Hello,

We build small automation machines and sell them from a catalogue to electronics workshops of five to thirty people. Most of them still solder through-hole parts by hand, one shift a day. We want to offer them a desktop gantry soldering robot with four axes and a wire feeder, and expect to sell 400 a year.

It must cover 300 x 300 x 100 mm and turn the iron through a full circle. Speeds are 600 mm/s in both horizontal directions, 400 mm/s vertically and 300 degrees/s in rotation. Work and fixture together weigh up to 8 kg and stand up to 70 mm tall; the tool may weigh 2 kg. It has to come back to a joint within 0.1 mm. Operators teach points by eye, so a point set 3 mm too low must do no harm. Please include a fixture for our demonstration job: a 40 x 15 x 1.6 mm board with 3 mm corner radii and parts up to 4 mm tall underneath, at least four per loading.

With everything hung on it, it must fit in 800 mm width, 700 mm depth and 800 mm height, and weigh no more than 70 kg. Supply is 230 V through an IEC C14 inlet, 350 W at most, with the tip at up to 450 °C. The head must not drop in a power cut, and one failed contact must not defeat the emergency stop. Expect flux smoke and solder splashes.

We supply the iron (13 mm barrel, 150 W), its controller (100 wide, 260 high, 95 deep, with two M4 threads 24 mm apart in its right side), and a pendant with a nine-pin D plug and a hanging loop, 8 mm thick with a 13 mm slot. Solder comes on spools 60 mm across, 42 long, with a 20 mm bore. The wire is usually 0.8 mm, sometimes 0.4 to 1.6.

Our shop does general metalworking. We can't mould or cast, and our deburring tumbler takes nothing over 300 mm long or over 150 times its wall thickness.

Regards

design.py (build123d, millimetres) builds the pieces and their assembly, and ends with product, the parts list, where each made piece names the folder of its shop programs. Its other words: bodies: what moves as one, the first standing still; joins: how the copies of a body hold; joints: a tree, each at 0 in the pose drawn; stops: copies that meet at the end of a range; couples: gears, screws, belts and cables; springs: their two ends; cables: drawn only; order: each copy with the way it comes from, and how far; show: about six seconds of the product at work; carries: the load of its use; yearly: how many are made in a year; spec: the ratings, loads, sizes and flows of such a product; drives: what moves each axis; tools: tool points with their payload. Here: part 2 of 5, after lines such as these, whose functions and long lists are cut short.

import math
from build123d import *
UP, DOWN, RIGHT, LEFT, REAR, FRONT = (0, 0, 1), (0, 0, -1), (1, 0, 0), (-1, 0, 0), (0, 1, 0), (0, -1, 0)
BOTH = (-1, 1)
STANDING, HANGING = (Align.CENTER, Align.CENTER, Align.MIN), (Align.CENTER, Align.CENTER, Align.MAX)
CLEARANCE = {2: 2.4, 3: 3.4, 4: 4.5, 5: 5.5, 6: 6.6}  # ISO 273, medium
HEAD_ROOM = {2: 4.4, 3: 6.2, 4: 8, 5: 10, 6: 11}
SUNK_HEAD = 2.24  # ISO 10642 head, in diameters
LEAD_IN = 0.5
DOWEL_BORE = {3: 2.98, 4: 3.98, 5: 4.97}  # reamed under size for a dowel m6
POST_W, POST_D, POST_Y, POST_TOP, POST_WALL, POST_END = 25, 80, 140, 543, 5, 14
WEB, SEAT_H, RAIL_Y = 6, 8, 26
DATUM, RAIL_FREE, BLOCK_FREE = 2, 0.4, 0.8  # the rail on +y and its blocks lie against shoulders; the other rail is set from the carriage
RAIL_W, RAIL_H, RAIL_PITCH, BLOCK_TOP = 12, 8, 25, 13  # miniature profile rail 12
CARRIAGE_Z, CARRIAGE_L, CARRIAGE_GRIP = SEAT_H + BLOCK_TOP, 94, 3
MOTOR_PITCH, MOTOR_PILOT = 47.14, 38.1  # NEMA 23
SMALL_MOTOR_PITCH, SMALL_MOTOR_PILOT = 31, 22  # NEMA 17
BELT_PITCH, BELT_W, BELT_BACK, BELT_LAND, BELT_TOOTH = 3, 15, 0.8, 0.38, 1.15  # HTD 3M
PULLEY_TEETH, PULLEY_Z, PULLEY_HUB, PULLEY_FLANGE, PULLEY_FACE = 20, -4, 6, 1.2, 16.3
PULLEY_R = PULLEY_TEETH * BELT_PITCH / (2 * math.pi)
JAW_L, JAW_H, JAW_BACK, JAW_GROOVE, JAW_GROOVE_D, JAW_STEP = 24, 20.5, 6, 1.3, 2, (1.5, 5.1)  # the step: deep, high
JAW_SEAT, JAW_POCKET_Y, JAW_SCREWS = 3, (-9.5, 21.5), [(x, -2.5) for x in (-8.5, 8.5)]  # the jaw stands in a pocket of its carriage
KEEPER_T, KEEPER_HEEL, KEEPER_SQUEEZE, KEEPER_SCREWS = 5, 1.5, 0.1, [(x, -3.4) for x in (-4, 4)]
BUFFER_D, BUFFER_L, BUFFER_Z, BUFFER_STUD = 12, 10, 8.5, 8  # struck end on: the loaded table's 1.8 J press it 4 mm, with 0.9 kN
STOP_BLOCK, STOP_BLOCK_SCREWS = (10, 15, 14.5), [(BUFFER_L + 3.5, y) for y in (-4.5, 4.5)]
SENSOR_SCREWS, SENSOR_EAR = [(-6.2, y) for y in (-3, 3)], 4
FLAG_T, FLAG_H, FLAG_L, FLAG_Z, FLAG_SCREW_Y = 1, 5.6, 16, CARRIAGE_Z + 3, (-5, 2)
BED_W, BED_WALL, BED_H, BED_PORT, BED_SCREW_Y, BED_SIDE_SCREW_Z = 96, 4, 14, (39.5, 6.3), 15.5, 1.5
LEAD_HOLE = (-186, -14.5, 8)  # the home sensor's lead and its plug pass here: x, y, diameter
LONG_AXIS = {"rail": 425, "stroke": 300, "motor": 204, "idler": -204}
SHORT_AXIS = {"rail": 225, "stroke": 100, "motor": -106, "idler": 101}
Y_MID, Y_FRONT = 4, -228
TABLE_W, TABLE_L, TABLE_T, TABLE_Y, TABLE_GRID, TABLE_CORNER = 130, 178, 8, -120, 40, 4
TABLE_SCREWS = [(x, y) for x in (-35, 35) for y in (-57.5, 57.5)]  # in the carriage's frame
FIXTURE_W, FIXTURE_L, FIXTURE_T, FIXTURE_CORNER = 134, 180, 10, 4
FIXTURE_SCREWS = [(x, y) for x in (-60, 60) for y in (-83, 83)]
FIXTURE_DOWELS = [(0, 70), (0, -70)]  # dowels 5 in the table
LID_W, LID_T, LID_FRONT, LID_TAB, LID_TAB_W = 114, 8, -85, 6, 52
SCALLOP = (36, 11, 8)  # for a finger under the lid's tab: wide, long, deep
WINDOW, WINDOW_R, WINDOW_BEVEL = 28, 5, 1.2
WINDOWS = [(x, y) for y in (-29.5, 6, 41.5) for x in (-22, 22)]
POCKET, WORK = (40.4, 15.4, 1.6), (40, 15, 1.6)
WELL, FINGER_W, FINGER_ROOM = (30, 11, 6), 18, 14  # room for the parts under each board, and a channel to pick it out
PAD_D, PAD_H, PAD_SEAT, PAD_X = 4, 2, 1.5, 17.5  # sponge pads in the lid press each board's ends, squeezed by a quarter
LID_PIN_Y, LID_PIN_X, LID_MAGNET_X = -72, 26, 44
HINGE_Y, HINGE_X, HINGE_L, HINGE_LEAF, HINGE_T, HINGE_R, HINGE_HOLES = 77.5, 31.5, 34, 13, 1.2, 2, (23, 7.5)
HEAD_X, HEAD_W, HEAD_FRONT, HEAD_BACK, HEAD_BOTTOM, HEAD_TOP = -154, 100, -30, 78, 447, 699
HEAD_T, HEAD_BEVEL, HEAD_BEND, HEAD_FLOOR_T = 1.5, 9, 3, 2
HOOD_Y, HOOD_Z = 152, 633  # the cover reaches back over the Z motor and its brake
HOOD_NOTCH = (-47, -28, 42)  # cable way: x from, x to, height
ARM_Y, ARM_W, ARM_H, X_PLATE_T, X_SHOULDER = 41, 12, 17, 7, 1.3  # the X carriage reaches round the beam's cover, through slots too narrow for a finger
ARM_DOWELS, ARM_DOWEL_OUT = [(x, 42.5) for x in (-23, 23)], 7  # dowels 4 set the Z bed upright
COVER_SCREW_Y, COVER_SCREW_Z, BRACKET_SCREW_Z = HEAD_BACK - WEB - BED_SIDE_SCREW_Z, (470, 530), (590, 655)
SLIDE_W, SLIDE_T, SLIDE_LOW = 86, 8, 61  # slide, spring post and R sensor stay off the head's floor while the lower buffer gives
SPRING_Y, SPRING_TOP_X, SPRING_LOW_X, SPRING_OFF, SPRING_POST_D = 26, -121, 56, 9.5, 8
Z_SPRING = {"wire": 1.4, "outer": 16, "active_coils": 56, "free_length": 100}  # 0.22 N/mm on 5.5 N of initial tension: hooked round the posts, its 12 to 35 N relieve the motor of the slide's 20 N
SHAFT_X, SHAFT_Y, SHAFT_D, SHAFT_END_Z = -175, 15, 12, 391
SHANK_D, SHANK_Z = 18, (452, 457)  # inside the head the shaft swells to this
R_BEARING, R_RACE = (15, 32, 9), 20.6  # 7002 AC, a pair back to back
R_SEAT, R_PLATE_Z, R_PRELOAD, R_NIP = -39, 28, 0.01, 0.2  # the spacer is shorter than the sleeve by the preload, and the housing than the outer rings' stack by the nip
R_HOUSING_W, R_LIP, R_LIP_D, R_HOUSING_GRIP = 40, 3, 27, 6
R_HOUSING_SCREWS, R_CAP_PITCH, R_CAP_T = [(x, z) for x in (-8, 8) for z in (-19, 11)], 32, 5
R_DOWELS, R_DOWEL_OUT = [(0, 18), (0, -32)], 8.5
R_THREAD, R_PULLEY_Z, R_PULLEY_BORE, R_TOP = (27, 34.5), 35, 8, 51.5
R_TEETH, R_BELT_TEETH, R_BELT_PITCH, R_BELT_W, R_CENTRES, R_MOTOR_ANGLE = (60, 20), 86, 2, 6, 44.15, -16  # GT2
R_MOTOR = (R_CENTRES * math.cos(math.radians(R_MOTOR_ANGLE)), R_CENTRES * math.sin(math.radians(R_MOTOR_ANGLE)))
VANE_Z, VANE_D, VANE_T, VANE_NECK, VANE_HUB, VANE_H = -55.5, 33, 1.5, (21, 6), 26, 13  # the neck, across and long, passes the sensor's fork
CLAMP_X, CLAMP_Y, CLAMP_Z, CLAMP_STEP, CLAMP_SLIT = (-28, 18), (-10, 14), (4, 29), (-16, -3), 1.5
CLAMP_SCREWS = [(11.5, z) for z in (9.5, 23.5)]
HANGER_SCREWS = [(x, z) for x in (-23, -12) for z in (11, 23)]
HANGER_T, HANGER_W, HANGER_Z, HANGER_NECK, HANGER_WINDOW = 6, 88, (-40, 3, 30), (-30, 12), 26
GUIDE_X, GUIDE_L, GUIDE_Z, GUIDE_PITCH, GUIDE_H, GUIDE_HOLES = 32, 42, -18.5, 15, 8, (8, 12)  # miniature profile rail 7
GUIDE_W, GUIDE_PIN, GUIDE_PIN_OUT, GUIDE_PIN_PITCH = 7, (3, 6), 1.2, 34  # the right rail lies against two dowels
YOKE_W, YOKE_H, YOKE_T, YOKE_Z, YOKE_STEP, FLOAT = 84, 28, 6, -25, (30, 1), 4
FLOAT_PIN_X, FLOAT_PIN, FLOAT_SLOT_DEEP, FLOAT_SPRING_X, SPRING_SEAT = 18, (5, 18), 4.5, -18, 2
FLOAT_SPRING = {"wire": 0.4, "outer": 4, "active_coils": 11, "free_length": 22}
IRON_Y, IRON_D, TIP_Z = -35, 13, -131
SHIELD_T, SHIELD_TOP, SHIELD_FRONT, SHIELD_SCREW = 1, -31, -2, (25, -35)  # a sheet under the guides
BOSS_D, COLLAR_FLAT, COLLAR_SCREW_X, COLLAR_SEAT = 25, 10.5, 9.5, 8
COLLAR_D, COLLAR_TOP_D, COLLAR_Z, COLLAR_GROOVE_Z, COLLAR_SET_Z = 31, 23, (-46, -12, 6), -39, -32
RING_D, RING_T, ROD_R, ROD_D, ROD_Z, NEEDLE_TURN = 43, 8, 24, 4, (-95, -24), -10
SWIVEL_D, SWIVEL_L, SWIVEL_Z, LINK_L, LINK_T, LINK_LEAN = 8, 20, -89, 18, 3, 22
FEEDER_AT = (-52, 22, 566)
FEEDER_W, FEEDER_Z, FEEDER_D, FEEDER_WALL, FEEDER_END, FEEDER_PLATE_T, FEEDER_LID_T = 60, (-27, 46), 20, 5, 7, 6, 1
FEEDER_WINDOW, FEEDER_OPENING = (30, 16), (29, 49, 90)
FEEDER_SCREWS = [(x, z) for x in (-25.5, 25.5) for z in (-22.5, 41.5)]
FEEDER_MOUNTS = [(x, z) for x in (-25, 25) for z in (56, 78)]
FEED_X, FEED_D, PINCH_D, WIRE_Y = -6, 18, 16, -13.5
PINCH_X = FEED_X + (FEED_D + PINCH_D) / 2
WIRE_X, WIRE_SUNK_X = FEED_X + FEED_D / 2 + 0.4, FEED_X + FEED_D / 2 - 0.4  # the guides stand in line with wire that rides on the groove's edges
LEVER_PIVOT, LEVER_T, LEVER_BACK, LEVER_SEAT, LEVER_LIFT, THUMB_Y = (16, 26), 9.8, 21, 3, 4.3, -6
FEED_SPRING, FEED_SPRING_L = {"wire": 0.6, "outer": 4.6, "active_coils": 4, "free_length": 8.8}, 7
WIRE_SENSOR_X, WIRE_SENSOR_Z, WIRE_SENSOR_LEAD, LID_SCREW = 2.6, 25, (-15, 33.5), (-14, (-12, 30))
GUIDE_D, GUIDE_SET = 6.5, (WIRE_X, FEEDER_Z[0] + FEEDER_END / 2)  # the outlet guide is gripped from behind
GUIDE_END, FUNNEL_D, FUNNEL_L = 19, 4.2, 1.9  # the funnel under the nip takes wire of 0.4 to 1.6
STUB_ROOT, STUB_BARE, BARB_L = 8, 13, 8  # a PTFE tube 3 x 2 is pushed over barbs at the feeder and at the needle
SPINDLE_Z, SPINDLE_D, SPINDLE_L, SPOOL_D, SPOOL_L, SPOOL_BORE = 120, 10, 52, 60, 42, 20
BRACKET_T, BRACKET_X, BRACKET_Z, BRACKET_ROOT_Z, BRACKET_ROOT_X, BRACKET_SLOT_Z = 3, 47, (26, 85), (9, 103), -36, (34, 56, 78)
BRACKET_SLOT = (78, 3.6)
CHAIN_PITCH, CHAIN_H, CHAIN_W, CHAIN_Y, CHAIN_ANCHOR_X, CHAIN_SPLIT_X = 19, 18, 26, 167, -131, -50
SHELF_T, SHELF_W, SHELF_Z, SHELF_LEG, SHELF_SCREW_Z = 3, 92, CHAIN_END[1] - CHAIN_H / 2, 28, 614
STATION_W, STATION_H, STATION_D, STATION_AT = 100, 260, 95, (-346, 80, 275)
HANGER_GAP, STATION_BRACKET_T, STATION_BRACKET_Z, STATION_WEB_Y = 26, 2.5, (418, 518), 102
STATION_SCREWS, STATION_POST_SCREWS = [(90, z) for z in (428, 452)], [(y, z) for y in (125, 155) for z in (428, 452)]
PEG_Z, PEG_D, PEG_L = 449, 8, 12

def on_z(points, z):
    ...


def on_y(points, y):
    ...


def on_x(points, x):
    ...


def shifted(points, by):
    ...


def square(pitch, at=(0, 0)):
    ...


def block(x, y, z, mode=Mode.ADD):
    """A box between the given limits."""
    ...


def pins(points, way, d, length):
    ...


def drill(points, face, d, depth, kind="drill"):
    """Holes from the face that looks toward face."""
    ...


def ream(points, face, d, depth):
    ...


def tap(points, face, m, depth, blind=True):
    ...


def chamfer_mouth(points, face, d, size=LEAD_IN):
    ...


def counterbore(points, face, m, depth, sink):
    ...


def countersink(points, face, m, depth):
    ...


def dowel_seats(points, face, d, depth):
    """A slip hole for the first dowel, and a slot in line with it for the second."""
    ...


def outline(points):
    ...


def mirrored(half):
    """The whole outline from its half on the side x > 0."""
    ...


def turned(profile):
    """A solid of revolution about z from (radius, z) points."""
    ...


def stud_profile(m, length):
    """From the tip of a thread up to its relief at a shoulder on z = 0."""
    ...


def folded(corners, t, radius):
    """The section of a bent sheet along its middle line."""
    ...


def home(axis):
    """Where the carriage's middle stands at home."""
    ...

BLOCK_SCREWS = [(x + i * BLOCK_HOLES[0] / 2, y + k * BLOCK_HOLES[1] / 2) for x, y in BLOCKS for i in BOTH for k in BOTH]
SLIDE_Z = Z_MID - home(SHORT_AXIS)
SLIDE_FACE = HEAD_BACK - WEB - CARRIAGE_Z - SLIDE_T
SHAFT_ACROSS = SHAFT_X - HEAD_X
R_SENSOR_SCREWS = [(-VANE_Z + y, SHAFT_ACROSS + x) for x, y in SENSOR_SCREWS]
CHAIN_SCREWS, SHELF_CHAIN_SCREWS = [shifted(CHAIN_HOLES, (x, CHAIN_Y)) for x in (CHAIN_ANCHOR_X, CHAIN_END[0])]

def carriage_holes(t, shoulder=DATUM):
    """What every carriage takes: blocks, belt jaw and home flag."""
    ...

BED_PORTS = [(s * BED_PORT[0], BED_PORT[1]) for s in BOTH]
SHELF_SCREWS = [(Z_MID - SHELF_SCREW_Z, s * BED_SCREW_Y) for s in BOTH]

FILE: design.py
def make_x_carriage():
    """Two arms reach round the beam's cover and carry the Z bed."""
    z, outer, inner = CARRIAGE_Z, ARM_Y + ARM_W / 2, ARM_Y - ARM_W / 2
    with BuildPart() as piece:
        with BuildSketch(Plane.YZ):
            add(mirrored([(outer, z - X_SHOULDER), (outer, z + ARM_H), (inner, z + ARM_H), (inner, z + X_PLATE_T)]))
        extrude(amount=CARRIAGE_L / 2, both=True)
        block((-7, 7), (-outer, -inner), (z + X_PLATE_T, z + ARM_H), Mode.SUBTRACT)  # room for the Z idler's nut
        outer_screws = [p for p in BLOCK_SCREWS if abs(p[1]) > RAIL_Y]
        drill(on_z(outer_screws, z + ARM_H), UP, HEAD_ROOM[3], ARM_H - X_PLATE_T)
        carriage_holes(X_PLATE_T, X_SHOULDER)
        tap([(i * BED_SCREW_Y, k * ARM_Y, z + ARM_H) for i in BOTH for k in BOTH], UP, 4, 12)
        dowel_seats(on_z(ARM_DOWELS, z + ARM_H), UP, 4, ARM_DOWEL_OUT + 1)
    return piece.part


SLIDE_HOUSING_SCREWS, SLIDE_DOWELS = [[(-z, SHAFT_ACROSS + x) for x, z in points] for points in (R_HOUSING_SCREWS, R_DOWELS)]


def make_z_slide():
    top = CARRIAGE_Z + SLIDE_T
    with BuildPart() as piece:
        block((-CARRIAGE_L / 2, SLIDE_LOW), (-SLIDE_W / 2, SLIDE_W / 2), (CARRIAGE_Z - DATUM, top))
        fillet(piece.edges().filter_by(Axis.Z), 2)
        carriage_holes(SLIDE_T)
        tap(on_z(SLIDE_HOUSING_SCREWS, top), UP, 4, SLIDE_T, blind=False)
        ream(on_z(SLIDE_DOWELS, top), UP, DOWEL_BORE[4], SLIDE_T)
        tap([(SPRING_LOW_X, SPRING_Y, top)], UP, 4, SLIDE_T, blind=False)
        tap(on_z(R_SENSOR_SCREWS, top), UP, 2, 5)
    return piece.part


JAW_FACE, KEEPER_FACE = PULLEY_R - BELT_LAND, PULLEY_R + BELT_BACK - KEEPER_SQUEEZE
JAW_NECK = JAW_FACE - JAW_STEP[0]
JAW_GROOVES = [(k + 0.5) * BELT_PITCH - JAW_L / 2 for k in range(JAW_L // BELT_PITCH)]


def make_belt_jaw():
    """Eight grooves of 3 mm pitch take the belt's teeth."""
    with BuildPart() as piece:
        block((-JAW_L / 2, JAW_L / 2), (-JAW_BACK, JAW_FACE), (-JAW_H, 0))
        block((-JAW_L / 2, JAW_L / 2), (JAW_NECK, JAW_FACE), (-JAW_STEP[1], 0), Mode.SUBTRACT)
        with BuildSketch():
            with Locations(*[(x, JAW_FACE) for x in JAW_GROOVES]):
                SlotOverall(2 * JAW_GROOVE, JAW_GROOVE_D, rotation=90)
        extrude(amount=-JAW_H, mode=Mode.SUBTRACT)
        tap(on_z(JAW_SCREWS, 0), UP, 3, 10)
        tap(on_y(KEEPER_SCREWS, JAW_NECK), REAR, 3, 10)
    return piece.part


def make_belt_keeper():
    """Two screws above the belt draw it about its heel, and it squeezes the belt into the jaw."""
    with BuildPart() as piece:
        block((-JAW_L / 2, JAW_L / 2), (KEEPER_FACE, KEEPER_FACE + KEEPER_T), (-JAW_H, 0))
        block((-JAW_L / 2, JAW_L / 2), (JAW_NECK, KEEPER_FACE), (-KEEPER_HEEL, 0))
        drill(on_y(KEEPER_SCREWS, KEEPER_FACE), FRONT, CLEARANCE[3], KEEPER_T)
    return piece.part


def make_stop_block():
    """It backs a buffer, whose face is x = 0."""
    length, w, h = STOP_BLOCK
    with BuildPart() as piece:
        block((BUFFER_L, BUFFER_L + length), (-w / 2, w / 2), (0, h))
        drill(on_z(STOP_BLOCK_SCREWS, h), UP, CLEARANCE[3], h)
        tap([(BUFFER_L, 0, BUFFER_Z)], LEFT, 4, length, blind=False)
    return piece.part


FLAG_FOLD = [(-FLAG_T / 2, FLAG_SCREW_Y[1] + 4), (-FLAG_T / 2, -RAIL_Y), (-FLAG_L, -RAIL_Y)]


def make_home_flag():
    with BuildPart() as piece:
        extrude(folded(FLAG_FOLD, FLAG_T, FLAG_T), amount=FLAG_H / 2, both=True)
        drill([(0, y, 0) for y in FLAG_SCREW_Y], RIGHT, CLEARANCE[2], FLAG_T)
    return piece.part


def spring_post_profile(reach):
    """A sleeve on an M4 screw, with a rim beyond the place where the spring is hooked."""
    r, end = SPRING_POST_D / 2, reach + Z_SPRING["outer"] / 2 + 0.5
    return [(CLEARANCE[4] / 2, 0), (r, 0), (r, end), (r + 1.5, end), (r + 1.5, end + 1.5), (r + 1, end + 2), (CLEARANCE[4] / 2, end + 2)]


UPPER_POST, LOWER_POST = spring_post_profile(BLOCK_TOP + SLIDE_T + SPRING_OFF), spring_post_profile(SPRING_OFF)
Z_SPRING_L = home(SHORT_AXIS) + SPRING_LOW_X - SPRING_TOP_X - SPRING_POST_D


def make_upper_spring_post():
    return turned(UPPER_POST)


def make_lower_spring_post():
    return turned(LOWER_POST)


def coil(spring, length):
    with BuildPart() as piece:
        Cylinder(spring["outer"] / 2, length, align=STANDING)
        Cylinder(spring["outer"] / 2 - spring["wire"], length, align=STANDING, mode=Mode.SUBTRACT)
    return piece.part


def make_z_spring():
    return coil(Z_SPRING, Z_SPRING_L)


# ---------------------------------------------------------------- table and fixture

TABLE_HOLES = [(-y, x + home(LONG_AXIS) + Y_MID - TABLE_Y) for x, y in TABLE_SCREWS]
HINGE_SCREWS = [[(i * HINGE_X + k * HINGE_HOLES[0] / 2, HINGE_Y + s * HINGE_HOLES[1]) for i in BOTH for k in BOTH] for s in BOTH]
LID_PINS, LID_MAGNETS = [[(s * x, LID_PIN_Y) for s in BOTH] for x in (LID_PIN_X, LID_MAGNET_X)]
LID_PADS = [(x + s * PAD_X, y) for x, y in WINDOWS for s in BOTH]


def make_table():
    grid = [(i * TABLE_GRID, (k - 1.5) * TABLE_GRID) for i in (-1, 0, 1) for k in range(4)]  # M4 on a 40 mm grid
    with BuildPart() as piece:
        Box(TABLE_W, TABLE_L, TABLE_T, align=STANDING)
        chamfer(piece.edges().filter_by(Axis.Z), TABLE_CORNER)
        ream(on_z(FIXTURE_DOWELS, TABLE_T), UP, DOWEL_BORE[5], TABLE_T)
        countersink(on_z(TABLE_HOLES, TABLE_T), UP, 4, TABLE_T)
        tap(on_z(grid + FIXTURE_SCREWS, TABLE_T), UP, 4, TABLE_T, blind=False)
    return piece.part


def make_fixture_base():
    with BuildPart() as piece:
        Box(FIXTURE_W, FIXTURE_L, FIXTURE_T, align=STANDING)
        chamfer(piece.edges().filter_by(Axis.Z), FIXTURE_CORNER - 1)
        with BuildSketch(Plane.XY.offset(FIXTURE_T)):
            with Locations(*WINDOWS):
                RectangleRounded(*POCKET[:2], 3)
        extrude(amount=-POCKET[2], mode=Mode.SUBTRACT)
        with BuildSketch(Plane.XY.offset(FIXTURE_T)):
            with Locations(*WINDOWS):
                RectangleRounded(*WELL[:2], 3)
            with Locations(*WINDOWS[2:4]):
                RectangleRounded(FINGER_W, WINDOWS[-1][1] - WINDOWS[0][1] + POCKET[1] + 2 * FINGER_ROOM, 6)
        extrude(amount=-WELL[2], mode=Mode.SUBTRACT)
        with BuildSketch(Plane.XY.offset(FIXTURE_T)):
            with Locations((0, -FIXTURE_L / 2)):
                RectangleRounded(SCALLOP[0], 2 * SCALLOP[1], 8)
        extrude(amount=-SCALLOP[2], mode=Mode.SUBTRACT)
        dowel_seats(on_z(FIXTURE_DOWELS, FIXTURE_T), UP, 5, FIXTURE_T)
        counterbore(on_z(FIXTURE_SCREWS, FIXTURE_T), UP, 4, FIXTURE_T, 5)
        tap(on_z(HINGE_SCREWS[1], FIXTURE_T), UP, 3, FIXTURE_T, blind=False)
        ream(on_z(LID_PINS, FIXTURE_T), UP, DOWEL_BORE[3], FIXTURE_T)
        drill(on_z(LID_MAGNETS, FIXTURE_T), UP, 6.1, 3)
    return piece.part


def make_fixture_lid():
    half, tab = LID_W / 2, LID_TAB_W / 2
    with BuildPart() as piece:
        with BuildSketch() as plan:
            add(mirrored([(tab, LID_FRONT - LID_TAB), (tab + 4, LID_FRONT), (half, LID_FRONT), (half, HINGE_Y - 0.5)]))
            fillet(plan.vertices(), 3.5)
            with Locations(*WINDOWS):
                RectangleRounded(WINDOW, WINDOW, WINDOW_R, mode=Mode.SUBTRACT)
        extrude(amount=LID_T)
        chamfer([edge for rim in piece.faces().sort_by(Axis.Z)[-1].inner_wires() for edge in rim.edges()], WINDOW_BEVEL)
        drill(on_z(LID_PADS, 0), DOWN, PAD_D + 0.1, PAD_SEAT)
        drill(on_z(LID_PINS, LID_T), UP, 3.8, LID_T)
        drill(on_z(LID_MAGNETS, LID_T), UP, 6.1, LID_T)
        tap(on_z(HINGE_SCREWS[0], LID_T), UP, 3, LID_T, blind=False)
    return piece.part


def make_hinge_bar():
    with BuildPart() as piece:
        block((-LID_W / 2 + 6, LID_W / 2 - 6), (HINGE_Y + 0.5, FIXTURE_L / 2), (0, LID_T))
        drill(on_z(HINGE_SCREWS[1], LID_T), UP, CLEARANCE[3], LID_T)
    return piece.part


# ---------------------------------------------------------------- head covers


def head_corners(inset, back):
    """The cover's plan, inset from its outside."""
    half, front, bevel = HEAD_W / 2 - inset, HEAD_FRONT + inset, HEAD_BEVEL - inset * math.tan(math.pi / 8) * math.sqrt(2)
    return [(-half, back), (-half, front + bevel), (bevel - half, front), (half - bevel, front), (half, front + bevel), (half, back)]


def head_plan(inset, back):
    with BuildSketch() as plan:
        add(outline(head_corners(inset, back)))
        fillet(plan.vertices().filter_by(lambda v: v.Y < 0), HEAD_BEND + HEAD_T - inset)
    return plan.sketch


HEAD_FOLD = head_corners(HEAD_T / 2, HOOD_Y - 2 * HEAD_T)
HOOD_FOLD = [(HEAD_FRONT, HEAD_TOP - HEAD_T / 2), (HOOD_Y - HEAD_T / 2, HEAD_TOP - HEAD_T / 2), (HOOD_Y - HEAD_T / 2, HOOD_Z)]


def make_head_cover():
    with BuildPart() as piece:
        with BuildSketch(Plane.XY.offset(HEAD_BOTTOM)):
            add(folded(HEAD_FOLD, HEAD_T, HEAD_BEND))
        extrude(amount=HEAD_TOP - HEAD_T - HEAD_BOTTOM)
        block((-HEAD_W, HEAD_W), (HEAD_BACK, HOOD_Y), (HEAD_BOTTOM, HOOD_Z), Mode.SUBTRACT)
        for s in BOTH:
            drill([(s * HEAD_W / 2, COVER_SCREW_Y, z) for z in COVER_SCREW_Z + BRACKET_SCREW_Z], (s, 0, 0), CLEARANCE[4], HEAD_T)
    return piece.part


def make_head_top():
    """Top and back of the cover in one sheet, welded to it."""
    with BuildPart() as piece:
        with BuildSketch(Plane.YZ):
            add(folded(HOOD_FOLD, HEAD_T, HEAD_T))
        extrude(amount=HEAD_W / 2, both=True)
        with BuildSketch(Plane.XY.offset(HOOD_Z)):
            add(head_plan(0, HOOD_Y))
        extrude(amount=HEAD_TOP - HOOD_Z, mode=Mode.INTERSECT)
        block(HOOD_NOTCH[:2], (HOOD_Y - 2 * HEAD_T, HOOD_Y), (HOOD_Z, HOOD_Z + HOOD_NOTCH[2]), Mode.SUBTRACT)
    return piece.part


HEAD_FLOOR_SCREWS = [(y, HEAD_BACK - WEB - z) for y, z in BED_PORTS]


def make_head_floor():
    with BuildPart() as piece:
        extrude(head_plan(HEAD_T + 0.3, HEAD_BACK), amount=HEAD_FLOOR_T)
        drill([(SHAFT_ACROSS, SHAFT_Y, HEAD_FLOOR_T)], UP, SHANK_D + 3, HEAD_FLOOR_T)
        drill(on_z(HEAD_FLOOR_SCREWS, HEAD_FLOOR_T), UP, CLEARANCE[4], HEAD_FLOOR_T)
    return piece.part


SHELF_FOLD = [(HEAD_BACK + SHELF_T / 2, SHELF_Z - SHELF_LEG), (HEAD_BACK + SHELF_T / 2, SHELF_Z - SHELF_T / 2), (CHAIN_Y + CHAIN_W / 2 + 2, SHELF_Z - SHELF_T / 2)]


def make_chain_shelf():
    with BuildPart() as piece:
        with BuildSketch(Plane.YZ):
            add(folded(SHELF_FOLD, SHELF_T, SHELF_T))
        extrude(amount=SHELF_W / 2, both=True)
        drill([(y, HEAD_BACK, SHELF_SCREW_Z) for _, y in SHELF_SCREWS], FRONT, CLEARANCE[4], SHELF_T)
        tap([(x - HEAD_X, y, SHELF_Z) for x, y in SHELF_CHAIN_SCREWS], UP, 3, SHELF_T, blind=False)
    return piece.part


# ---------------------------------------------------------------- R axis

R_FLAT, R_FLAT_Z = 0.5, (R_PULLEY_Z + 0.5, R_PULLEY_Z + 7)


def r_shaft_profile(stock=0):
    """From the foot up: centre hole, the clamp's seat, shank, bearing seat (with its stock for grinding), thread M15 x 1, pulley seat, centre hole."""
    foot, seat, end = SHAFT_END_Z - SLIDE_Z, R_BEARING[0] / 2, R_PULLEY_BORE / 2
    return [(0, foot + 2.2), (1.25, foot), (SHAFT_D / 2 - LEAD_IN, foot), (SHAFT_D / 2, foot + LEAD_IN), (SHAFT_D / 2, SHANK_Z[0] - SLIDE_Z), (SHANK_D / 2, SHANK_Z[1] - SLIDE_Z), (SHANK_D / 2, R_SEAT),
            (seat + stock, R_SEAT), *[(seat + stock, R_THREAD[0] - 1), (seat, R_THREAD[0] - 0.5)] * bool(stock),
            (seat, R_THREAD[1] - 0.7), (seat - 0.7, R_THREAD[1]), (end, R_THREAD[1]), (end, R_TOP - LEAD_IN), (end - LEAD_IN, R_TOP), (1.25, R_TOP), (0, R_TOP - 2.2)]


def make_r_shaft():
    """Of quenched and tempered bar. The tip gives 0.018 mm a newton; a stalled X drive at the tip bends the shaft with 141 MPa."""
    with BuildPart() as piece:
        add(turned(r_shaft_profile()))
        block((R_PULLEY_BORE / 2 - R_FLAT, SHAFT_D), (-SHAFT_D, SHAFT_D), R_FLAT_Z, Mode.SUBTRACT)  # flat for the pulley's set screw
    return piece.part


R_SLEEVE_L = R_PLATE_Z - R_SEAT - 2 * R_BEARING[2]
R_SPACER, R_SLEEVE = (R_BEARING[0] + 0.03, 20, R_SLEEVE_L - R_PRELOAD), (R_LIP_D, R_BEARING[1] - 0.1, R_SLEEVE_L)  # bore, outside, length


def tube_profile(bore, outside, length, stock=0):
    return [(bore / 2, -stock), (outside / 2, -stock), (outside / 2, length + stock), (bore / 2, length + stock)]


def make_r_spacer():
    """The shaft nut draws the inner rings onto it, which preloads the pair with about 70 N."""
    return turned(tube_profile(*R_SPACER))


def make_r_sleeve():
    return turned(tube_profile(*R_SLEEVE))


R_BACK = SLIDE_FACE - SHAFT_Y


def make_r_housing():
    """Its screws go in from the front, across the empty bore."""
    half, low, top = R_HOUSING_W / 2, R_SEAT - R_LIP, R_PLATE_Z - R_NIP
    with BuildPart() as piece:
        block((-half, half), (-half, R_BACK), (low, top))
        chamfer(piece.edges().filter_by(Axis.Z), 1.5)
        drill(on_y(R_HOUSING_SCREWS, -half), FRONT, HEAD_ROOM[4], half + R_BACK - R_HOUSING_GRIP)
        drill(on_y(R_HOUSING_SCREWS, R_BACK), REAR, CLEARANCE[4], R_HOUSING_GRIP)
        dowel_seats(on_y(R_DOWELS, R_BACK), REAR, 4, R_DOWEL_OUT + 0.5)
        ream([(0, 0, top)], UP, R_BEARING[1], top - R_SEAT)
        drill([(0, 0, low)], DOWN, R_LIP_D, R_LIP)
        chamfer_mouth([(0, 0, top)], UP, R_BEARING[1])
        tap(on_z(square(R_CAP_PITCH), top), UP, 3, 6.5)
    return piece.part


def make_r_motor_plate():
    """It clamps the bearings' outer rings and carries the motor in slots that tension the belt."""
    with BuildPart() as piece:
        with BuildSketch() as plan:
            Rectangle(R_HOUSING_W, R_HOUSING_W)
            with Locations((R_MOTOR[0] - 4, R_MOTOR[1])):
                Rectangle(50, 42)
            fillet(plan.vertices(), 3.5)
            with Locations(R_MOTOR):
                SlotCenterToCenter(2, SMALL_MOTOR_PILOT + 0.4, mode=Mode.SUBTRACT)
            with Locations(*square(SMALL_MOTOR_PITCH, R_MOTOR)):
                SlotCenterToCenter(2, CLEARANCE[3], mode=Mode.SUBTRACT)
        extrude(amount=R_CAP_T)
        drill([(0, 0, R_CAP_T)], UP, R_LIP_D, R_CAP_T)
        drill(on_z(square(R_CAP_PITCH), R_CAP_T), UP, CLEARANCE[3], R_CAP_T)
    return piece.part


VANE_HUB_Z = VANE_T / 2 + VANE_NECK[1]
R_VANE = [(SHANK_D / 2, -VANE_T / 2), (VANE_D / 2, -VANE_T / 2), (VANE_D / 2, VANE_T / 2), (VANE_NECK[0] / 2, VANE_T / 2), (VANE_NECK[0] / 2, VANE_HUB_Z), (VANE_HUB / 2, VANE_HUB_Z),
          (VANE_HUB / 2, VANE_H - LEAD_IN), (VANE_HUB / 2 - LEAD_IN, VANE_H), (SHANK_D / 2 + LEAD_IN, VANE_H), (SHANK_D / 2, VANE_H - LEAD_IN)]
VANE_SET_Z = 10


def make_r_vane():
    """A half disc: it covers the home sensor on one side of home only, so the controller knows which way to turn back."""
    with BuildPart() as piece:
        add(turned(R_VANE))
        with BuildSketch(Plane.XY.offset(-VANE_T / 2)) as gap:
            Rectangle(VANE_D, 2 * VANE_D, align=(Align.MIN, Align.CENTER))
            Circle(VANE_NECK[0] / 2, mode=Mode.SUBTRACT)
            fillet(gap.vertices().filter_by(lambda v: abs(v.X) < 0.01 and abs(v.Y) < VANE_D / 2), 2.7)
        extrude(amount=VANE_T, mode=Mode.SUBTRACT)
        tap([(0, -VANE_HUB / 2, VANE_SET_Z)], FRONT, 3, VANE_HUB / 2, blind=False)
    return piece.part


# ---------------------------------------------------------------- iron holder

HANGER_Y = CLAMP_Y[1]
YOKE_BACK = HANGER_Y - GUIDE_H
GUIDE_SCREWS = [(s * GUIDE_X, GUIDE_Z + k * GUIDE_PITCH) for s in BOTH for k in (-1, 0, 1)]
GUIDE_PINS = [(GUIDE_X + (GUIDE_W + GUIDE_PIN[0]) / 2, GUIDE_Z + s * GUIDE_PIN_PITCH / 2) for s in BOTH]
YOKE_SCREWS = [(s * GUIDE_X + i * GUIDE_HOLES[1] / 2, YOKE_Z + k * GUIDE_HOLES[0] / 2) for s in BOTH for i in BOTH for k in BOTH]
FLOAT_SPRING_Y, FLOAT_SPRING_Z = YOKE_BACK - YOKE_T / 2, YOKE_Z + YOKE_H / 2 - SPRING_SEAT
FLOAT_SPRING_L = CLAMP_Z[0] + SPRING_SEAT - FLOAT_SPRING_Z

def make_shaft_clamp():
    with BuildPart() as piece:
        with BuildSketch(Plane.XY.offset(CLAMP_Z[0])) as plan:
            add(outline([(CLAMP_X[0], CLAMP_Y[1]), (CLAMP_X[0], CLAMP_STEP[1]), CLAMP_STEP, (CLAMP_STEP[0] + CLAMP_STEP[1] - CLAMP_Y[0], CLAMP_Y[0]), (CLAMP_X[1], CLAMP_Y[0]), (CLAMP_X[1], CLAMP_Y[1])]))
            fillet(plan.vertices().filter_by(lambda v: abs(v.X - CLAMP_STEP[0]) < 0.1), 6)
        extrude(amount=CLAMP_Z[1] - CLAMP_Z[0])
        ream([(0, 0, CLAMP_Z[1])], UP, SHAFT_D, CLAMP_Z[1] - CLAMP_Z[0])
        chamfer_mouth([(0, 0, CLAMP_Z[1])], UP, SHAFT_D)
        block((0, CLAMP_X[1]), (-CLAMP_SLIT / 2, CLAMP_SLIT / 2), CLAMP_Z, Mode.SUBTRACT)
        counterbore(on_y(CLAMP_SCREWS, CLAMP_Y[0]), FRONT, 4, -CLAMP_Y[0], 4.4)
        tap(on_y(CLAMP_SCREWS, HANGER_Y), REAR, 4, HANGER_Y, blind=False)
        tap(on_y(HANGER_SCREWS, HANGER_Y), REAR, 4, 8)
        drill([(FLOAT_SPRING_X, FLOAT_SPRING_Y, CLAMP_Z[0])], DOWN, FLOAT_SPRING["outer"] + 0.3, SPRING_SEAT)
    return piece.part


def make_hanger_plate():
    half, (low, shoulder, top), back = HANGER_W / 2, HANGER_Z, HANGER_Y + HANGER_T
    with BuildPart() as piece:
        with BuildSketch(Plane.XZ.offset(-back)) as plan:
            add(outline([(-half, low), (half, low), (half, shoulder), (HANGER_NECK[1], shoulder), (HANGER_NECK[1], top), (HANGER_NECK[0], top), (HANGER_NECK[0], shoulder), (-half, shoulder)]))
            fillet(plan.vertices(), 3.5)
        extrude(amount=HANGER_T)
        drill([(0, back, YOKE_Z + 5)], REAR, HANGER_WINDOW, HANGER_T)  # a key reaches the tilt screw here
        drill(on_y(HANGER_SCREWS, back), REAR, CLEARANCE[4], HANGER_T)
        tap(on_y(GUIDE_SCREWS, back), REAR, 2, HANGER_T, blind=False)
        ream([(FLOAT_PIN_X, back, YOKE_Z)], REAR, DOWEL_BORE[FLOAT_PIN[0]], HANGER_T)
        ream(on_y(GUIDE_PINS, back), REAR, DOWEL_BORE[GUIDE_PIN[0]], HANGER_T)
        tap(on_y(SHIELD_SCREWS, back), REAR, 3, HANGER_T, blind=False)
    return piece.part


SHIELD_BACK, SHIELD_Z = HANGER_Y + HANGER_T + SHIELD_T, HANGER_Z[0] - 1 - SHIELD_T / 2
SHIELD_FOLD = [(SHIELD_BACK - SHIELD_T / 2, SHIELD_TOP), (SHIELD_BACK - SHIELD_T / 2, SHIELD_Z), (SHIELD_FRONT, SHIELD_Z)]
SHIELD_SCREWS = [(s * SHIELD_SCREW[0], SHIELD_SCREW[1]) for s in BOTH]


def make_guide_shield():
    """It keeps solder splashes off the iron's guides."""
    with BuildPart() as piece:
        with BuildSketch(Plane.YZ):
            add(folded(SHIELD_FOLD, SHIELD_T, SHIELD_T))
        extrude(amount=HANGER_W / 2, both=True)
        drill(on_y(SHIELD_SCREWS, SHIELD_BACK), REAR, CLEARANCE[3], SHIELD_T)
    return piece.part


def make_yoke_plate():
    front = YOKE_BACK - YOKE_T
    with BuildPart() as piece:
        with BuildSketch(Plane.XZ.offset(-YOKE_BACK)):
            with Locations((0, YOKE_Z)):
                RectangleRounded(YOKE_W, YOKE_H, 3)
        extrude(amount=YOKE_T)
        block((-YOKE_STEP[0] / 2, YOKE_STEP[0] / 2), (front, front + YOKE_STEP[1]), (YOKE_Z - YOKE_H, YOKE_Z + YOKE_H), Mode.SUBTRACT)  # the boss's seat
        with BuildSketch(Plane.XZ.offset(-YOKE_BACK)):
            with Locations((FLOAT_PIN_X, YOKE_Z - FLOAT / 2)):  # the dowel in this slot ends the float both ways
                SlotOverall(FLOAT + FLOAT_PIN[0], FLOAT_PIN[0] + 0.4, rotation=90)
        extrude(amount=FLOAT_SLOT_DEEP, mode=Mode.SUBTRACT)
        counterbore(on_y(YOKE_SCREWS, front), FRONT, 2, YOKE_T, 2)
        countersink([(0, YOKE_BACK, YOKE_Z)], REAR, 5, YOKE_T - YOKE_STEP[1])
        drill([(FLOAT_SPRING_X, FLOAT_SPRING_Y, YOKE_Z + YOKE_H / 2)], UP, FLOAT_SPRING["outer"] + 0.3, SPRING_SEAT)
    return piece.part


def make_float_spring():
    return coil(FLOAT_SPRING, FLOAT_SPRING_L)


BOSS_Y = YOKE_BACK - YOKE_T + YOKE_STEP[1]
BOSS_L = BOSS_Y - IRON_Y - COLLAR_FLAT
TILT_BOSS = [(0, 0), (BOSS_D / 2, 0), (BOSS_D / 2, BOSS_L - LEAD_IN), (BOSS_D / 2 - LEAD_IN, BOSS_L), (0, BOSS_L)]


def make_tilt_boss():
    """It turns on one screw, to tilt the iron."""
    with BuildPart() as piece:
        add(turned(TILT_BOSS))
        tap([(0, 0, 0)], DOWN, 5, 12)
        tap([(s * COLLAR_SCREW_X, 0, BOSS_L) for s in BOTH], UP, 3, 8)
    return piece.part


def groove(r, z, w, deep):
    return [(r, z), (r - deep, z), (r - deep, z + w), (r, z + w)]


IRON_COLLAR = [(IRON_D / 2, COLLAR_Z[0]), (COLLAR_D / 2, COLLAR_Z[0]), *[p for z in (COLLAR_GROOVE_Z, COLLAR_Z[1] - 2.5) for p in groove(COLLAR_D / 2, z, 0.6, 0.4)], (COLLAR_D / 2, COLLAR_Z[1]),
               (COLLAR_TOP_D / 2, COLLAR_Z[2]), (IRON_D / 2 + LEAD_IN, COLLAR_Z[2]), (IRON_D / 2, COLLAR_Z[2] - LEAD_IN)]
COLLAR_FLAT_Z = (YOKE_Z - BOSS_D / 2 - 0.5, YOKE_Z + BOSS_D / 2 + 0.5)


def make_iron_collar():
    r = COLLAR_D / 2
    with BuildPart() as piece:
        add(turned(IRON_COLLAR))
        block((-r, r), (COLLAR_FLAT, r), COLLAR_FLAT_Z, Mode.SUBTRACT)
        counterbore([(s * COLLAR_SCREW_X, -r, YOKE_Z) for s in BOTH], FRONT, 3, COLLAR_D, r - COLLAR_SEAT)
        tap([(r, 0, COLLAR_SET_Z)], RIGHT, 4, r, blind=False)
    return piece.part


def make_needle_ring():
    """It turns on the iron's sleeve; its lug holds the needle's rod."""
    with BuildPart() as piece:
        with BuildSketch() as plan:
            Circle(RING_D / 2)
            with Locations((0, -ROD_R + 2)):
                RectangleRounded(16, 14, 2)
            fillet(plan.vertices().filter_by(lambda v: abs(math.hypot(v.X, v.Y) - RING_D / 2) < 0.01 and v.Y < -1), 3.2)
        extrude(amount=-RING_T)
        ream([(0, 0, 0)], UP, IRON_D, RING_T)
        ream([(0, -ROD_R, 0)], UP, ROD_D, RING_T)
        chamfer_mouth([(0, 0, 0)], UP, IRON_D)
        tap([(0, RING_D / 2, -RING_T / 2)], REAR, 4, RING_D / 2, blind=False)
        tap([(0, -ROD_R - 5, -RING_T / 2)], FRONT, 3, 3.7, blind=False)
    return piece.part


NEEDLE_ROD = [(0, ROD_Z[0]), (ROD_D / 2 - 0.3, ROD_Z[0]), (ROD_D / 2, ROD_Z[0] + 0.3), (ROD_D / 2, ROD_Z[1] - 0.3), (ROD_D / 2 - 0.3, ROD_Z[1]), (0, ROD_Z[1])]
SWIVEL = [(0, -SWIVEL_L / 2), (SWIVEL_D / 2, -SWIVEL_L / 2), (SWIVEL_D / 2, SWIVEL_L / 2 - LEAD_IN), (SWIVEL_D / 2 - LEAD_IN, SWIVEL_L / 2), (0, SWIVEL_L / 2)]


def make_needle_rod():
    return turned(NEEDLE_ROD)


def make_swivel():
    """A set screw at one end grips what passes through it; the link is screwed to the other."""
    with BuildPart() as piece:
        add(turned(SWIVEL))
        ream([(0, SWIVEL_D / 2, 0)], REAR, ROD_D, SWIVEL_D)
        tap([(0, 0, SWIVEL_L / 2)], UP, 3, SWIVEL_L, blind=False)
    return piece.part


def make_needle_link():
    with BuildPart() as piece:
        with BuildSketch():
            with Locations((LINK_L / 2, 0)):
                SlotCenterToCenter(LINK_L, SWIVEL_D + 1)
        extrude(amount=LINK_T)
        drill([(0, 0, LINK_T), (LINK_L, 0, LINK_T)], UP, CLEARANCE[3], LINK_T)
    return piece.part


# ---------------------------------------------------------------- wire feeder

FEED_MOTOR_SCREWS = square(SMALL_MOTOR_PITCH, (FEED_X, 0))
WIRE_SENSOR_SCREWS = [(WIRE_SENSOR_X + y, WIRE_SENSOR_Z - x) for x, y in SENSOR_SCREWS]


def make_feeder_plate():
    half, (opening, low, high), t = FEEDER_W / 2, FEEDER_OPENING, FEEDER_PLATE_T
    with BuildPart() as piece:
        with BuildSketch(Plane.XZ.offset(-t)):
            add(mirrored([(half, FEEDER_Z[0]), (half, SPINDLE_Z - 20), (10, SPINDLE_Z + 10)]))
            with Locations((0, (low + high) / 2)):
                RectangleRounded(opening, high - low, 3.5, mode=Mode.SUBTRACT)
        extrude(amount=t)
        drill([(FEED_X, 0, 0)], FRONT, SMALL_MOTOR_PILOT + 0.2, t)
        countersink(on_y(FEED_MOTOR_SCREWS, 0), FRONT, 3, t)
        countersink(on_y(FEEDER_SCREWS, t), REAR, 3, t)
        drill(on_y([WIRE_SENSOR_LEAD], 0), FRONT, LEAD_HOLE[2], t)
        tap(on_y(FEEDER_MOUNTS + [LEVER_PIVOT], 0), FRONT, 3, t, blind=False)
        tap(on_y(WIRE_SENSOR_SCREWS, 0), FRONT, 2, t, blind=False)
        drill([(0, 0, SPINDLE_Z)], FRONT, CLEARANCE[5], t)
        drill(on_y([GUIDE_SET], 0), FRONT, CLEARANCE[3], t)
    return piece.part


def make_feeder_frame():
    half, (low, high) = FEEDER_W / 2, FEEDER_Z
    with BuildPart() as piece:
        block((-half, half), (-FEEDER_D, 0), FEEDER_Z)
        with BuildSketch(Plane.XZ):
            with Locations((0, (low + high) / 2)):
                RectangleRounded(FEEDER_W - 2 * FEEDER_WALL, high - low - 2 * FEEDER_END, 5.5)
        extrude(amount=FEEDER_D, mode=Mode.SUBTRACT)
        tap(on_y(FEEDER_SCREWS, 0), REAR, 3, 7.5)
        tap([(WIRE_X, WIRE_Y, high)], UP, 6, FEEDER_END, blind=False)
        ream([(WIRE_X, WIRE_Y, low)], DOWN, GUIDE_D, FEEDER_END)
        tap(on_y([GUIDE_SET], 0), REAR, 3, -WIRE_Y - 2.5, blind=False)
        tap([(half, THUMB_Y, 0)], RIGHT, 5, FEEDER_WALL, blind=False)
        for s in BOTH:
            tap([(s * half, LID_SCREW[0], z) for z in LID_SCREW[1]], (s, 0, 0), 3, FEEDER_WALL, blind=False)
    return piece.part


LID_FOLD = [(s * (FEEDER_W + FEEDER_LID_T) / 2, y) for s in BOTH for y in (LID_SCREW[0] + 4.5, -FEEDER_D - 1.5 * FEEDER_LID_T)[::-s]]


def make_feeder_lid():
    t = FEEDER_LID_T
    with BuildPart() as piece:
        with BuildSketch(Plane.XY.offset(FEEDER_Z[0] + 4)):
            add(folded(LID_FOLD, t, t))
        extrude(amount=FEEDER_Z[1] - FEEDER_Z[0] - 8)
        with BuildSketch(Plane.XZ.offset(FEEDER_D)):
            with Locations(((FEED_X + PINCH_X) / 2, 0)):
                RectangleRounded(*FEEDER_WINDOW, 4)
        extrude(amount=3 * t, mode=Mode.SUBTRACT)
        for s in BOTH:
            drill([(s * (FEEDER_W / 2 + t), LID_SCREW[0], z) for z in LID_SCREW[1]], (s, 0, 0), CLEARANCE[3], t)
    return piece.part


BRACKET_SIDE, BRACKET_BEND = HEAD_X + HEAD_W / 2 - FEEDER_AT[0], 4
BRACKET_FOLD = shifted([(BRACKET_SIDE, HEAD_BACK - FEEDER_AT[1] - BRACKET_T / 2), (BRACKET_SIDE, FEEDER_PLATE_T), (BRACKET_X - BRACKET_T / 2, FEEDER_PLATE_T)], (BRACKET_T / 2, BRACKET_T / 2))


def make_feeder_bracket():
    t, back = BRACKET_T, FEEDER_PLATE_T + BRACKET_T
    with BuildPart() as piece:
        with BuildSketch(Plane.XY.offset(BRACKET_ROOT_Z[0])):
            add(folded(BRACKET_FOLD, t, BRACKET_BEND))
        extrude(amount=BRACKET_ROOT_Z[1] - BRACKET_ROOT_Z[0])
        for z in ((BRACKET_ROOT_Z[0], BRACKET_Z[0]), (BRACKET_Z[1], BRACKET_ROOT_Z[1])):
            block((BRACKET_ROOT_X, BRACKET_X), (0, back), z, Mode.SUBTRACT)
        fillet(piece.edges().filter_by(Axis.Y).filter_by(lambda e: e.center().X > BRACKET_ROOT_X - 0.1), 3)
        with BuildSketch(Plane.XZ):
            with Locations(*[(0, z) for z in BRACKET_SLOT_Z]):
                SlotOverall(*BRACKET_SLOT)
        extrude(amount=-back, mode=Mode.SUBTRACT)
        drill([(BRACKET_SIDE, COVER_SCREW_Y - FEEDER_AT[1], z - FEEDER_AT[2]) for z in BRACKET_SCREW_Z], LEFT, CLEARANCE[4], t)
    return piece.part


# Wire of 0.8 to 1.6 rides on the edges of the deep groove; for 0.4 and 0.6 the roller is set back on its shaft, to the shallow one
FEED_GROOVE_W, FEED_GROOVES, FEED_SET_Z, FEED_RIM = 0.6, ((0, 0.7), (1.8, 0.2)), 6.5, (10.5, 16.5)  # width; offset and depth
FEED_ROLLER = [(2.5, 3.3), (2.8, 3), (7, 3), (7, FEED_RIM[0]), (FEED_D / 2, FEED_RIM[0]), *[p for off, deep in FEED_GROOVES for p in groove(FEED_D / 2, off - WIRE_Y - FEED_GROOVE_W / 2, FEED_GROOVE_W, deep)],
               (FEED_D / 2, FEED_RIM[1]), (2.5, FEED_RIM[1])]


def make_feed_roller():
    """The rim is knurled, so the grooves' edges are teeth that bite the soft wire and meter it without slip."""
    with BuildPart() as piece:
        add(turned(FEED_ROLLER))
        tap([(0, 7, FEED_SET_Z)], REAR, 3, 7, blind=False)
    return piece.part


def make_feed_lever():
    with BuildPart() as piece:
        with BuildSketch(Plane.XZ.offset(0.1)) as plan:
            add(outline([(PINCH_X - 5.5, -6), (LEVER_BACK, -6), (LEVER_BACK, LEVER_PIVOT[1] + 5), (LEVER_PIVOT[0] - 5, LEVER_PIVOT[1] + 5), (PINCH_X - 5.5, 6)]))
            fillet(plan.vertices(), 3)
        extrude(amount=LEVER_T)
        ream([(LEVER_PIVOT[0], -0.1, LEVER_PIVOT[1])], REAR, 4, LEVER_T)
        tap([(PINCH_X, -0.1, 0)], REAR, 5, LEVER_T, blind=False)
        drill([(LEVER_BACK, THUMB_Y, 0)], RIGHT, FEED_SPRING["outer"] + 0.4, LEVER_SEAT)
    return piece.part


def make_feed_spring():
    return coil(FEED_SPRING, FEED_SPRING_L)


THUMB_X = LEVER_BACK - LEVER_SEAT + FEED_SPRING_L
THUMB_SCREW = [(0, -5), (1.2, -5), (1.5, -4.7), (1.5, 0), (2.1, 0), (2.5, 0.4), (2.5, 15.5), (5.5, 15.5), (6, 16), (6, 24), (0, 24)]
INLET_GUIDE = [(1, -FEEDER_END), *stud_profile(6, FEEDER_END)[1:], (6, 0), (6, 12), (1, 12)]
OUTLET_GUIDE = [(1, GUIDE_END - FUNNEL_L), (FUNNEL_D / 2, GUIDE_END), (2.5, GUIDE_END), (2.5, 12.4), (GUIDE_D / 2 - 0.02, 11), (GUIDE_D / 2 - 0.02, -10), (4.25, -10), (4.25, -GUIDE_END),
                (1.45, -GUIDE_END), (1.45, STUB_ROOT - GUIDE_END), (1, STUB_ROOT - GUIDE_END + 0.2)]  # the tube's stub is pressed into its end
SPINDLE = [(0, 0), (SPINDLE_D / 2, 0), (SPINDLE_D / 2, SPINDLE_L - 6), (6, SPINDLE_L - 6), (6, SPINDLE_L), (0, SPINDLE_L)]
PENDANT_PEG = [(CLEARANCE[4] / 2, 0), (PEG_D / 2, 0), (PEG_D / 2, PEG_L - 2), (6, PEG_L - 2), (6, PEG_L), (CLEARANCE[4] / 2, PEG_L)]


def make_thumb_screw():
    return turned(THUMB_SCREW)


def make_inlet_guide():
    return turned(INLET_GUIDE)


def make_outlet_guide():
    return turned(OUTLET_GUIDE)


def make_spool_spindle():
    with BuildPart() as piece:
        add(turned(SPINDLE))
        tap([(0, 0, 0)], DOWN, 5, 12)
        tap([(0, 0, SPINDLE_L)], UP, 4, 9)
    return piece.part


# ---------------------------------------------------------------- mounts on the posts


def make_pendant_peg():
    return turned(PENDANT_PEG)


STATION_FOLD = [(-STATION_BRACKET_T / 2, y) for y in (POST_Y + 25, STATION_WEB_Y)] + [(STATION_BRACKET_T / 2 - HANGER_GAP, y) for y in (STATION_WEB_Y, STATION_AT[1] + 4)]


def make_controller_bracket():
    """x = 0 is the post's outer face."""
    t = STATION_BRACKET_T
    with BuildPart() as piece:
        with BuildSketch(Plane.XY.offset(STATION_BRACKET_Z[0])):
            add(folded(STATION_FOLD, t, t))
        extrude(amount=STATION_BRACKET_Z[1] - STATION_BRACKET_Z[0])
        drill(on_x(STATION_POST_SCREWS, 0), RIGHT, CLEARANCE[4], t)
        drill(on_x(STATION_SCREWS, -HANGER_GAP), LEFT, CLEARANCE[4], t)
    return piece.part


# ---------------------------------------------------------------- standard parts

HEADS = {"ISO4762": {2: (3.8, 2, 1.5), 3: (5.5, 3, 2.5), 4: (7, 4, 3), 5: (8.5, 5, 4), 6: (10, 6, 5)},  # head diameter, height, key
         "ISO7380": {3: (5.7, 1.65, 2), 4: (7.6, 2.2, 2.5), 5: (9.5, 2.75, 3)},
         "ISO7045": {3: (5.6, 2.4, 3), 4: (8, 3.1, 4.4)},
         "ISO10642": {m: (SUNK_HEAD * m, 0, key) for m, key in ((3, 2), (4, 2.5), (5, 3), (6, 4))},
         "ISO4026": {3: (3, 0, 1.5), 4: (4, 0, 2)}}


def hexagon(flats, z, mode=Mode.ADD):
    with BuildSketch(Plane.XY.offset(z[0])) as section:
        RegularPolygon(flats / 2, 6, major_radius=False)
    extrude(section.sketch, amount=z[1] - z[0], mode=mode)


def sleeve(outer, inner, z):
    return turned([(inner / 2, z[0]), (outer / 2, z[0]), (outer / 2, z[1]), (inner / 2, z[1])])


def screw(standard, m, length):
    d, h, key = HEADS[standard][m]
    r, tip = m / 2, 0.1 * m
    head = {"ISO4762": [(r, 0), (d / 2, 0), (d / 2, 0.9 * h), (d / 2 - 0.1 * h, h)],
            "ISO7380": [(r, 0), (d / 2, 0), (d / 2, 0.18 * h), (0.41 * d, 0.66 * h), (0.27 * d, h)],
            "ISO7045": [(r, 0), (d / 2, 0), (d / 2, 0.55 * h), (0.38 * d, 0.86 * h), (0.15 * d, h)],
            "ISO10642": [(r, r - d / 2), (d / 2, 0)], "ISO4026": [(r, 0)]}[standard]
    with BuildPart() as piece:
        add(turned([(0, -length), (r - tip, -length), (r, tip - length), *head, (0, h)]))
        if standard == "ISO7045":
            with Locations((0, 0, h)):
                for turn in (0, 90):
                    Box(key, key / 4.5, 0.6 * h, rotation=(0, 0, turn), align=HANGING, mode=Mode.SUBTRACT)
        else:
            hexagon(key, (h - 0.45 * m, h), Mode.SUBTRACT)
    return piece.part


def nut(m, flats, h, flange=None):
    with BuildPart() as piece:
        hexagon(flats, (0, h))
        if flange:
            Cylinder(flange / 2, 0.8, align=STANDING)
        drill([(0, 0, h)], UP, m, h)
    return piece.part


LOCKNUT = (25, 5)  # KM2, DIN 981


def locknut():
    d, h = LOCKNUT
    with BuildPart() as piece:
        add(turned([(R_BEARING[0] / 2, 0), (d / 2 - 2, 0), (d / 2, 1.2), (d / 2, h), (R_BEARING[0] / 2, h)]))
        with PolarLocations(d / 2, 4):
            Box(4, 4, h, align=STANDING, mode=Mode.SUBTRACT)
    return piece.part


def dowel(d, length):
    return turned([(0, 0), (0.4 * d, 0), (d / 2, 0.1 * d), (d / 2, length - 0.1 * d), (0.4 * d, length), (0, length)])


def outer_ring(inner, outer, w):
    """With its balls and shields, which stand back from the faces."""
    r, race, rim = inner / 2 + 0.3, 0.41 * outer, outer / 2
    return turned([(r, 0.4), (race, 0.4), (race, 0), (rim - 0.3, 0), (rim, 0.3), (rim, w - 0.3), (rim - 0.3, w), (race, w), (race, w - 0.4), (r, w - 0.4)])


# ---------------------------------------------------------------- bought drive parts

NEMA_23 = {"side": 56.4, "length": 56, "caps": (11, 12), "pilot": (MOTOR_PILOT, 1.6), "shaft": (8, 21), "flat": 18}
NEMA_17 = {"side": 42.3, "length": 40, "caps": (8, 9), "pilot": (SMALL_MOTOR_PILOT, 2), "shaft": (5, 24), "flat": 15}
MOTOR_FLANGE, SHAFT_FLAT, MOTOR_TAP = 5, 0.5, 4.5


def motor_slab(motor, z, corner):
    with BuildPart() as piece:
        block((-motor["side"] / 2, motor["side"] / 2), (-motor["side"] / 2, motor["side"] / 2), z)
        chamfer(piece.edges().filter_by(Axis.Z), corner)
        if motor is NEMA_23:  # room for the screws' heads
            with Locations(*on_z(square(MOTOR_PITCH + 10 - 9.6 + 1.6), -MOTOR_FLANGE)):
                Box(11.6, 11.6, motor["length"], align=HANGING, mode=Mode.SUBTRACT)
    return piece.part


def motor_caps(motor):
    (front, rear), length = motor["caps"], motor["length"]
    with BuildPart() as piece:
        add([motor_slab(motor, z, 2.5) for z in ((-front, 0), (-length, rear - length))])
        pins([(0, 0, 0)], UP, *motor["pilot"])
        drill([(0, 0, motor["pilot"][1])], UP, motor["shaft"][0] + 0.08, length - 2)
        if motor is NEMA_23:
            drill(on_z(square(MOTOR_PITCH), 0), UP, 5.1, MOTOR_FLANGE)
        else:
            drill(on_z(square(SMALL_MOTOR_PITCH), 0), UP, 3, MOTOR_TAP)
    return piece.part


def motor_stator(motor):
    (front, rear), length = motor["caps"], motor["length"]
    with BuildPart() as piece:
        add(motor_slab(motor, (rear - length, -front), 4.5))
        drill([(0, 0, 0)], UP, 0.55 * motor["side"] + 0.4, length)
    return piece.part


def motor_rotor(motor):
    """Shaft with its flat toward +x, and the rotor on it."""
    (d, reach), (front, rear), length = motor["shaft"], motor["caps"], motor["length"]
    with BuildPart() as piece:
        add(turned([(0, 4.5 - length), (d / 2, 4.5 - length), (d / 2, reach - LEAD_IN), (d / 2 - LEAD_IN, reach), (0, reach)]))
        pins([(0, 0, rear - length + 0.1)], UP, 0.55 * motor["side"], length - rear - front - 0.2)
        block((d / 2 - SHAFT_FLAT, d), (-d, d), (reach - motor["flat"], reach), Mode.SUBTRACT)
    return piece.part


BRAKE_D, BRAKE_L = 48, 14


def motor_brake():
    """On the motor's rear face. Springs close it when its coil is dead; its 0.6 N m hold 63 N at the belt."""
    rear = -NEMA_23["length"]
    with BuildPart() as piece:
        add(turned([(0, rear), (BRAKE_D / 2, rear), (BRAKE_D / 2, rear - BRAKE_L + LEAD_IN), (BRAKE_D / 2 - LEAD_IN, rear - BRAKE_L), (0, rear - BRAKE_L)]))
        with Locations((0, 0, rear - BRAKE_L)):
            with PolarLocations(BRAKE_D / 2 - 4, 3):
                Cylinder(2.8, 1, align=STANDING, mode=Mode.SUBTRACT)
    return piece.part


HTD_3M = {"pitch": BELT_PITCH, "width": BELT_W, "back": BELT_BACK, "land": BELT_LAND, "tooth": ((0.45, BELT_TOOTH - 0.05), (0.85, 0.6), (0.98, 0)), "groove": (2, 1.28)}
GT_2 = {"pitch": R_BELT_PITCH, "width": R_BELT_W, "back": 0.38, "land": 0.25, "tooth": ((0.28, 0.68), (0.58, 0)), "groove": (1.3, 0.8)}
AXIS_PULLEY = {"belt": HTD_3M, "teeth": PULLEY_TEETH, "bore": 8, "hub": (14, PULLEY_HUB), "flange": (23, PULLEY_FLANGE), "face": PULLEY_FACE}
R_PULLEY = {"belt": GT_2, "teeth": R_TEETH[0], "bore": R_PULLEY_BORE, "hub": (20, 7), "flange": (42, 1), "face": 7}
R_MOTOR_PULLEY = {"belt": GT_2, "teeth": R_TEETH[1], "bore": 5, "hub": (16, 7), "flange": (16, 1), "face": 7}
IDLER = {"belt": HTD_3M, "teeth": PULLEY_TEETH, "bore": 11.1, "hub": (14, 0), "flange": (23, PULLEY_FLANGE), "face": PULLEY_FACE}


def pitch_radius(wheel):
    return wheel["teeth"] * wheel["belt"]["pitch"] / (2 * math.pi)


def pulley(wheel):
    """A groove and the first set screw lie on +x."""
    (hub, low), (rim, t), (groove, deep) = wheel["hub"], wheel["flange"], wheel["belt"]["groove"]
    r, top = pitch_radius(wheel) - wheel["belt"]["land"] - 0.01, low + 2 * t + wheel["face"]
    with BuildPart() as piece:
        with BuildSketch(Plane.XY.offset(low + t)):
            Circle(r)
            with PolarLocations(r, wheel["teeth"]):
                SlotOverall(2 * deep, groove, mode=Mode.SUBTRACT)
        extrude(amount=wheel["face"])
        pins([(0, 0, low), (0, 0, top - t)], UP, rim, t)
        if low:
            pins([(0, 0, 0)], UP, hub, low)
            for x, y, _ in (RIGHT, REAR):
                drill([(x * hub / 2, y * hub / 2, low / 2)], (x, y, 0), 3, hub / 2)
        drill([(0, 0, top)], UP, wheel["bore"], top)
    return piece.part


def belt_path(first, second, centres):
    """Slant and length of a straight run."""
    slant = math.asin((pitch_radius(first) - pitch_radius(second)) / centres)
    return slant, centres * math.cos(slant)


def belt_point(first, second, centres, s, h):
    """The point s along the pitch line, clockwise from the top of the first wheel, and h outside it."""
    r1, r2, (slant, run) = pitch_radius(first), pitch_radius(second), belt_path(first, second, centres)
    wrap = r2 * (math.pi - 2 * slant)
    if s < run:
        return (r1 + h) * math.sin(slant) + s * math.cos(slant), (r1 + h) * math.cos(slant) - s * math.sin(slant)
    if s < run + wrap:
        a = math.pi / 2 - slant - (s - run) / r2
        return centres + (r2 + h) * math.cos(a), (r2 + h) * math.sin(a)
    if s < 2 * run + wrap:
        x, y = belt_point(first, second, centres, 2 * run + wrap - s - 1e-9, h)
        return x, -y
    if s < 2 * run + wrap + r1 * (math.pi + 2 * slant):
        a = slant - math.pi / 2 - (s - 2 * run - wrap) / r1
        return (r1 + h) * math.cos(a), (r1 + h) * math.sin(a)
    return belt_point(first, second, centres, s - 2 * run - wrap - r1 * (math.pi + 2 * slant), h)
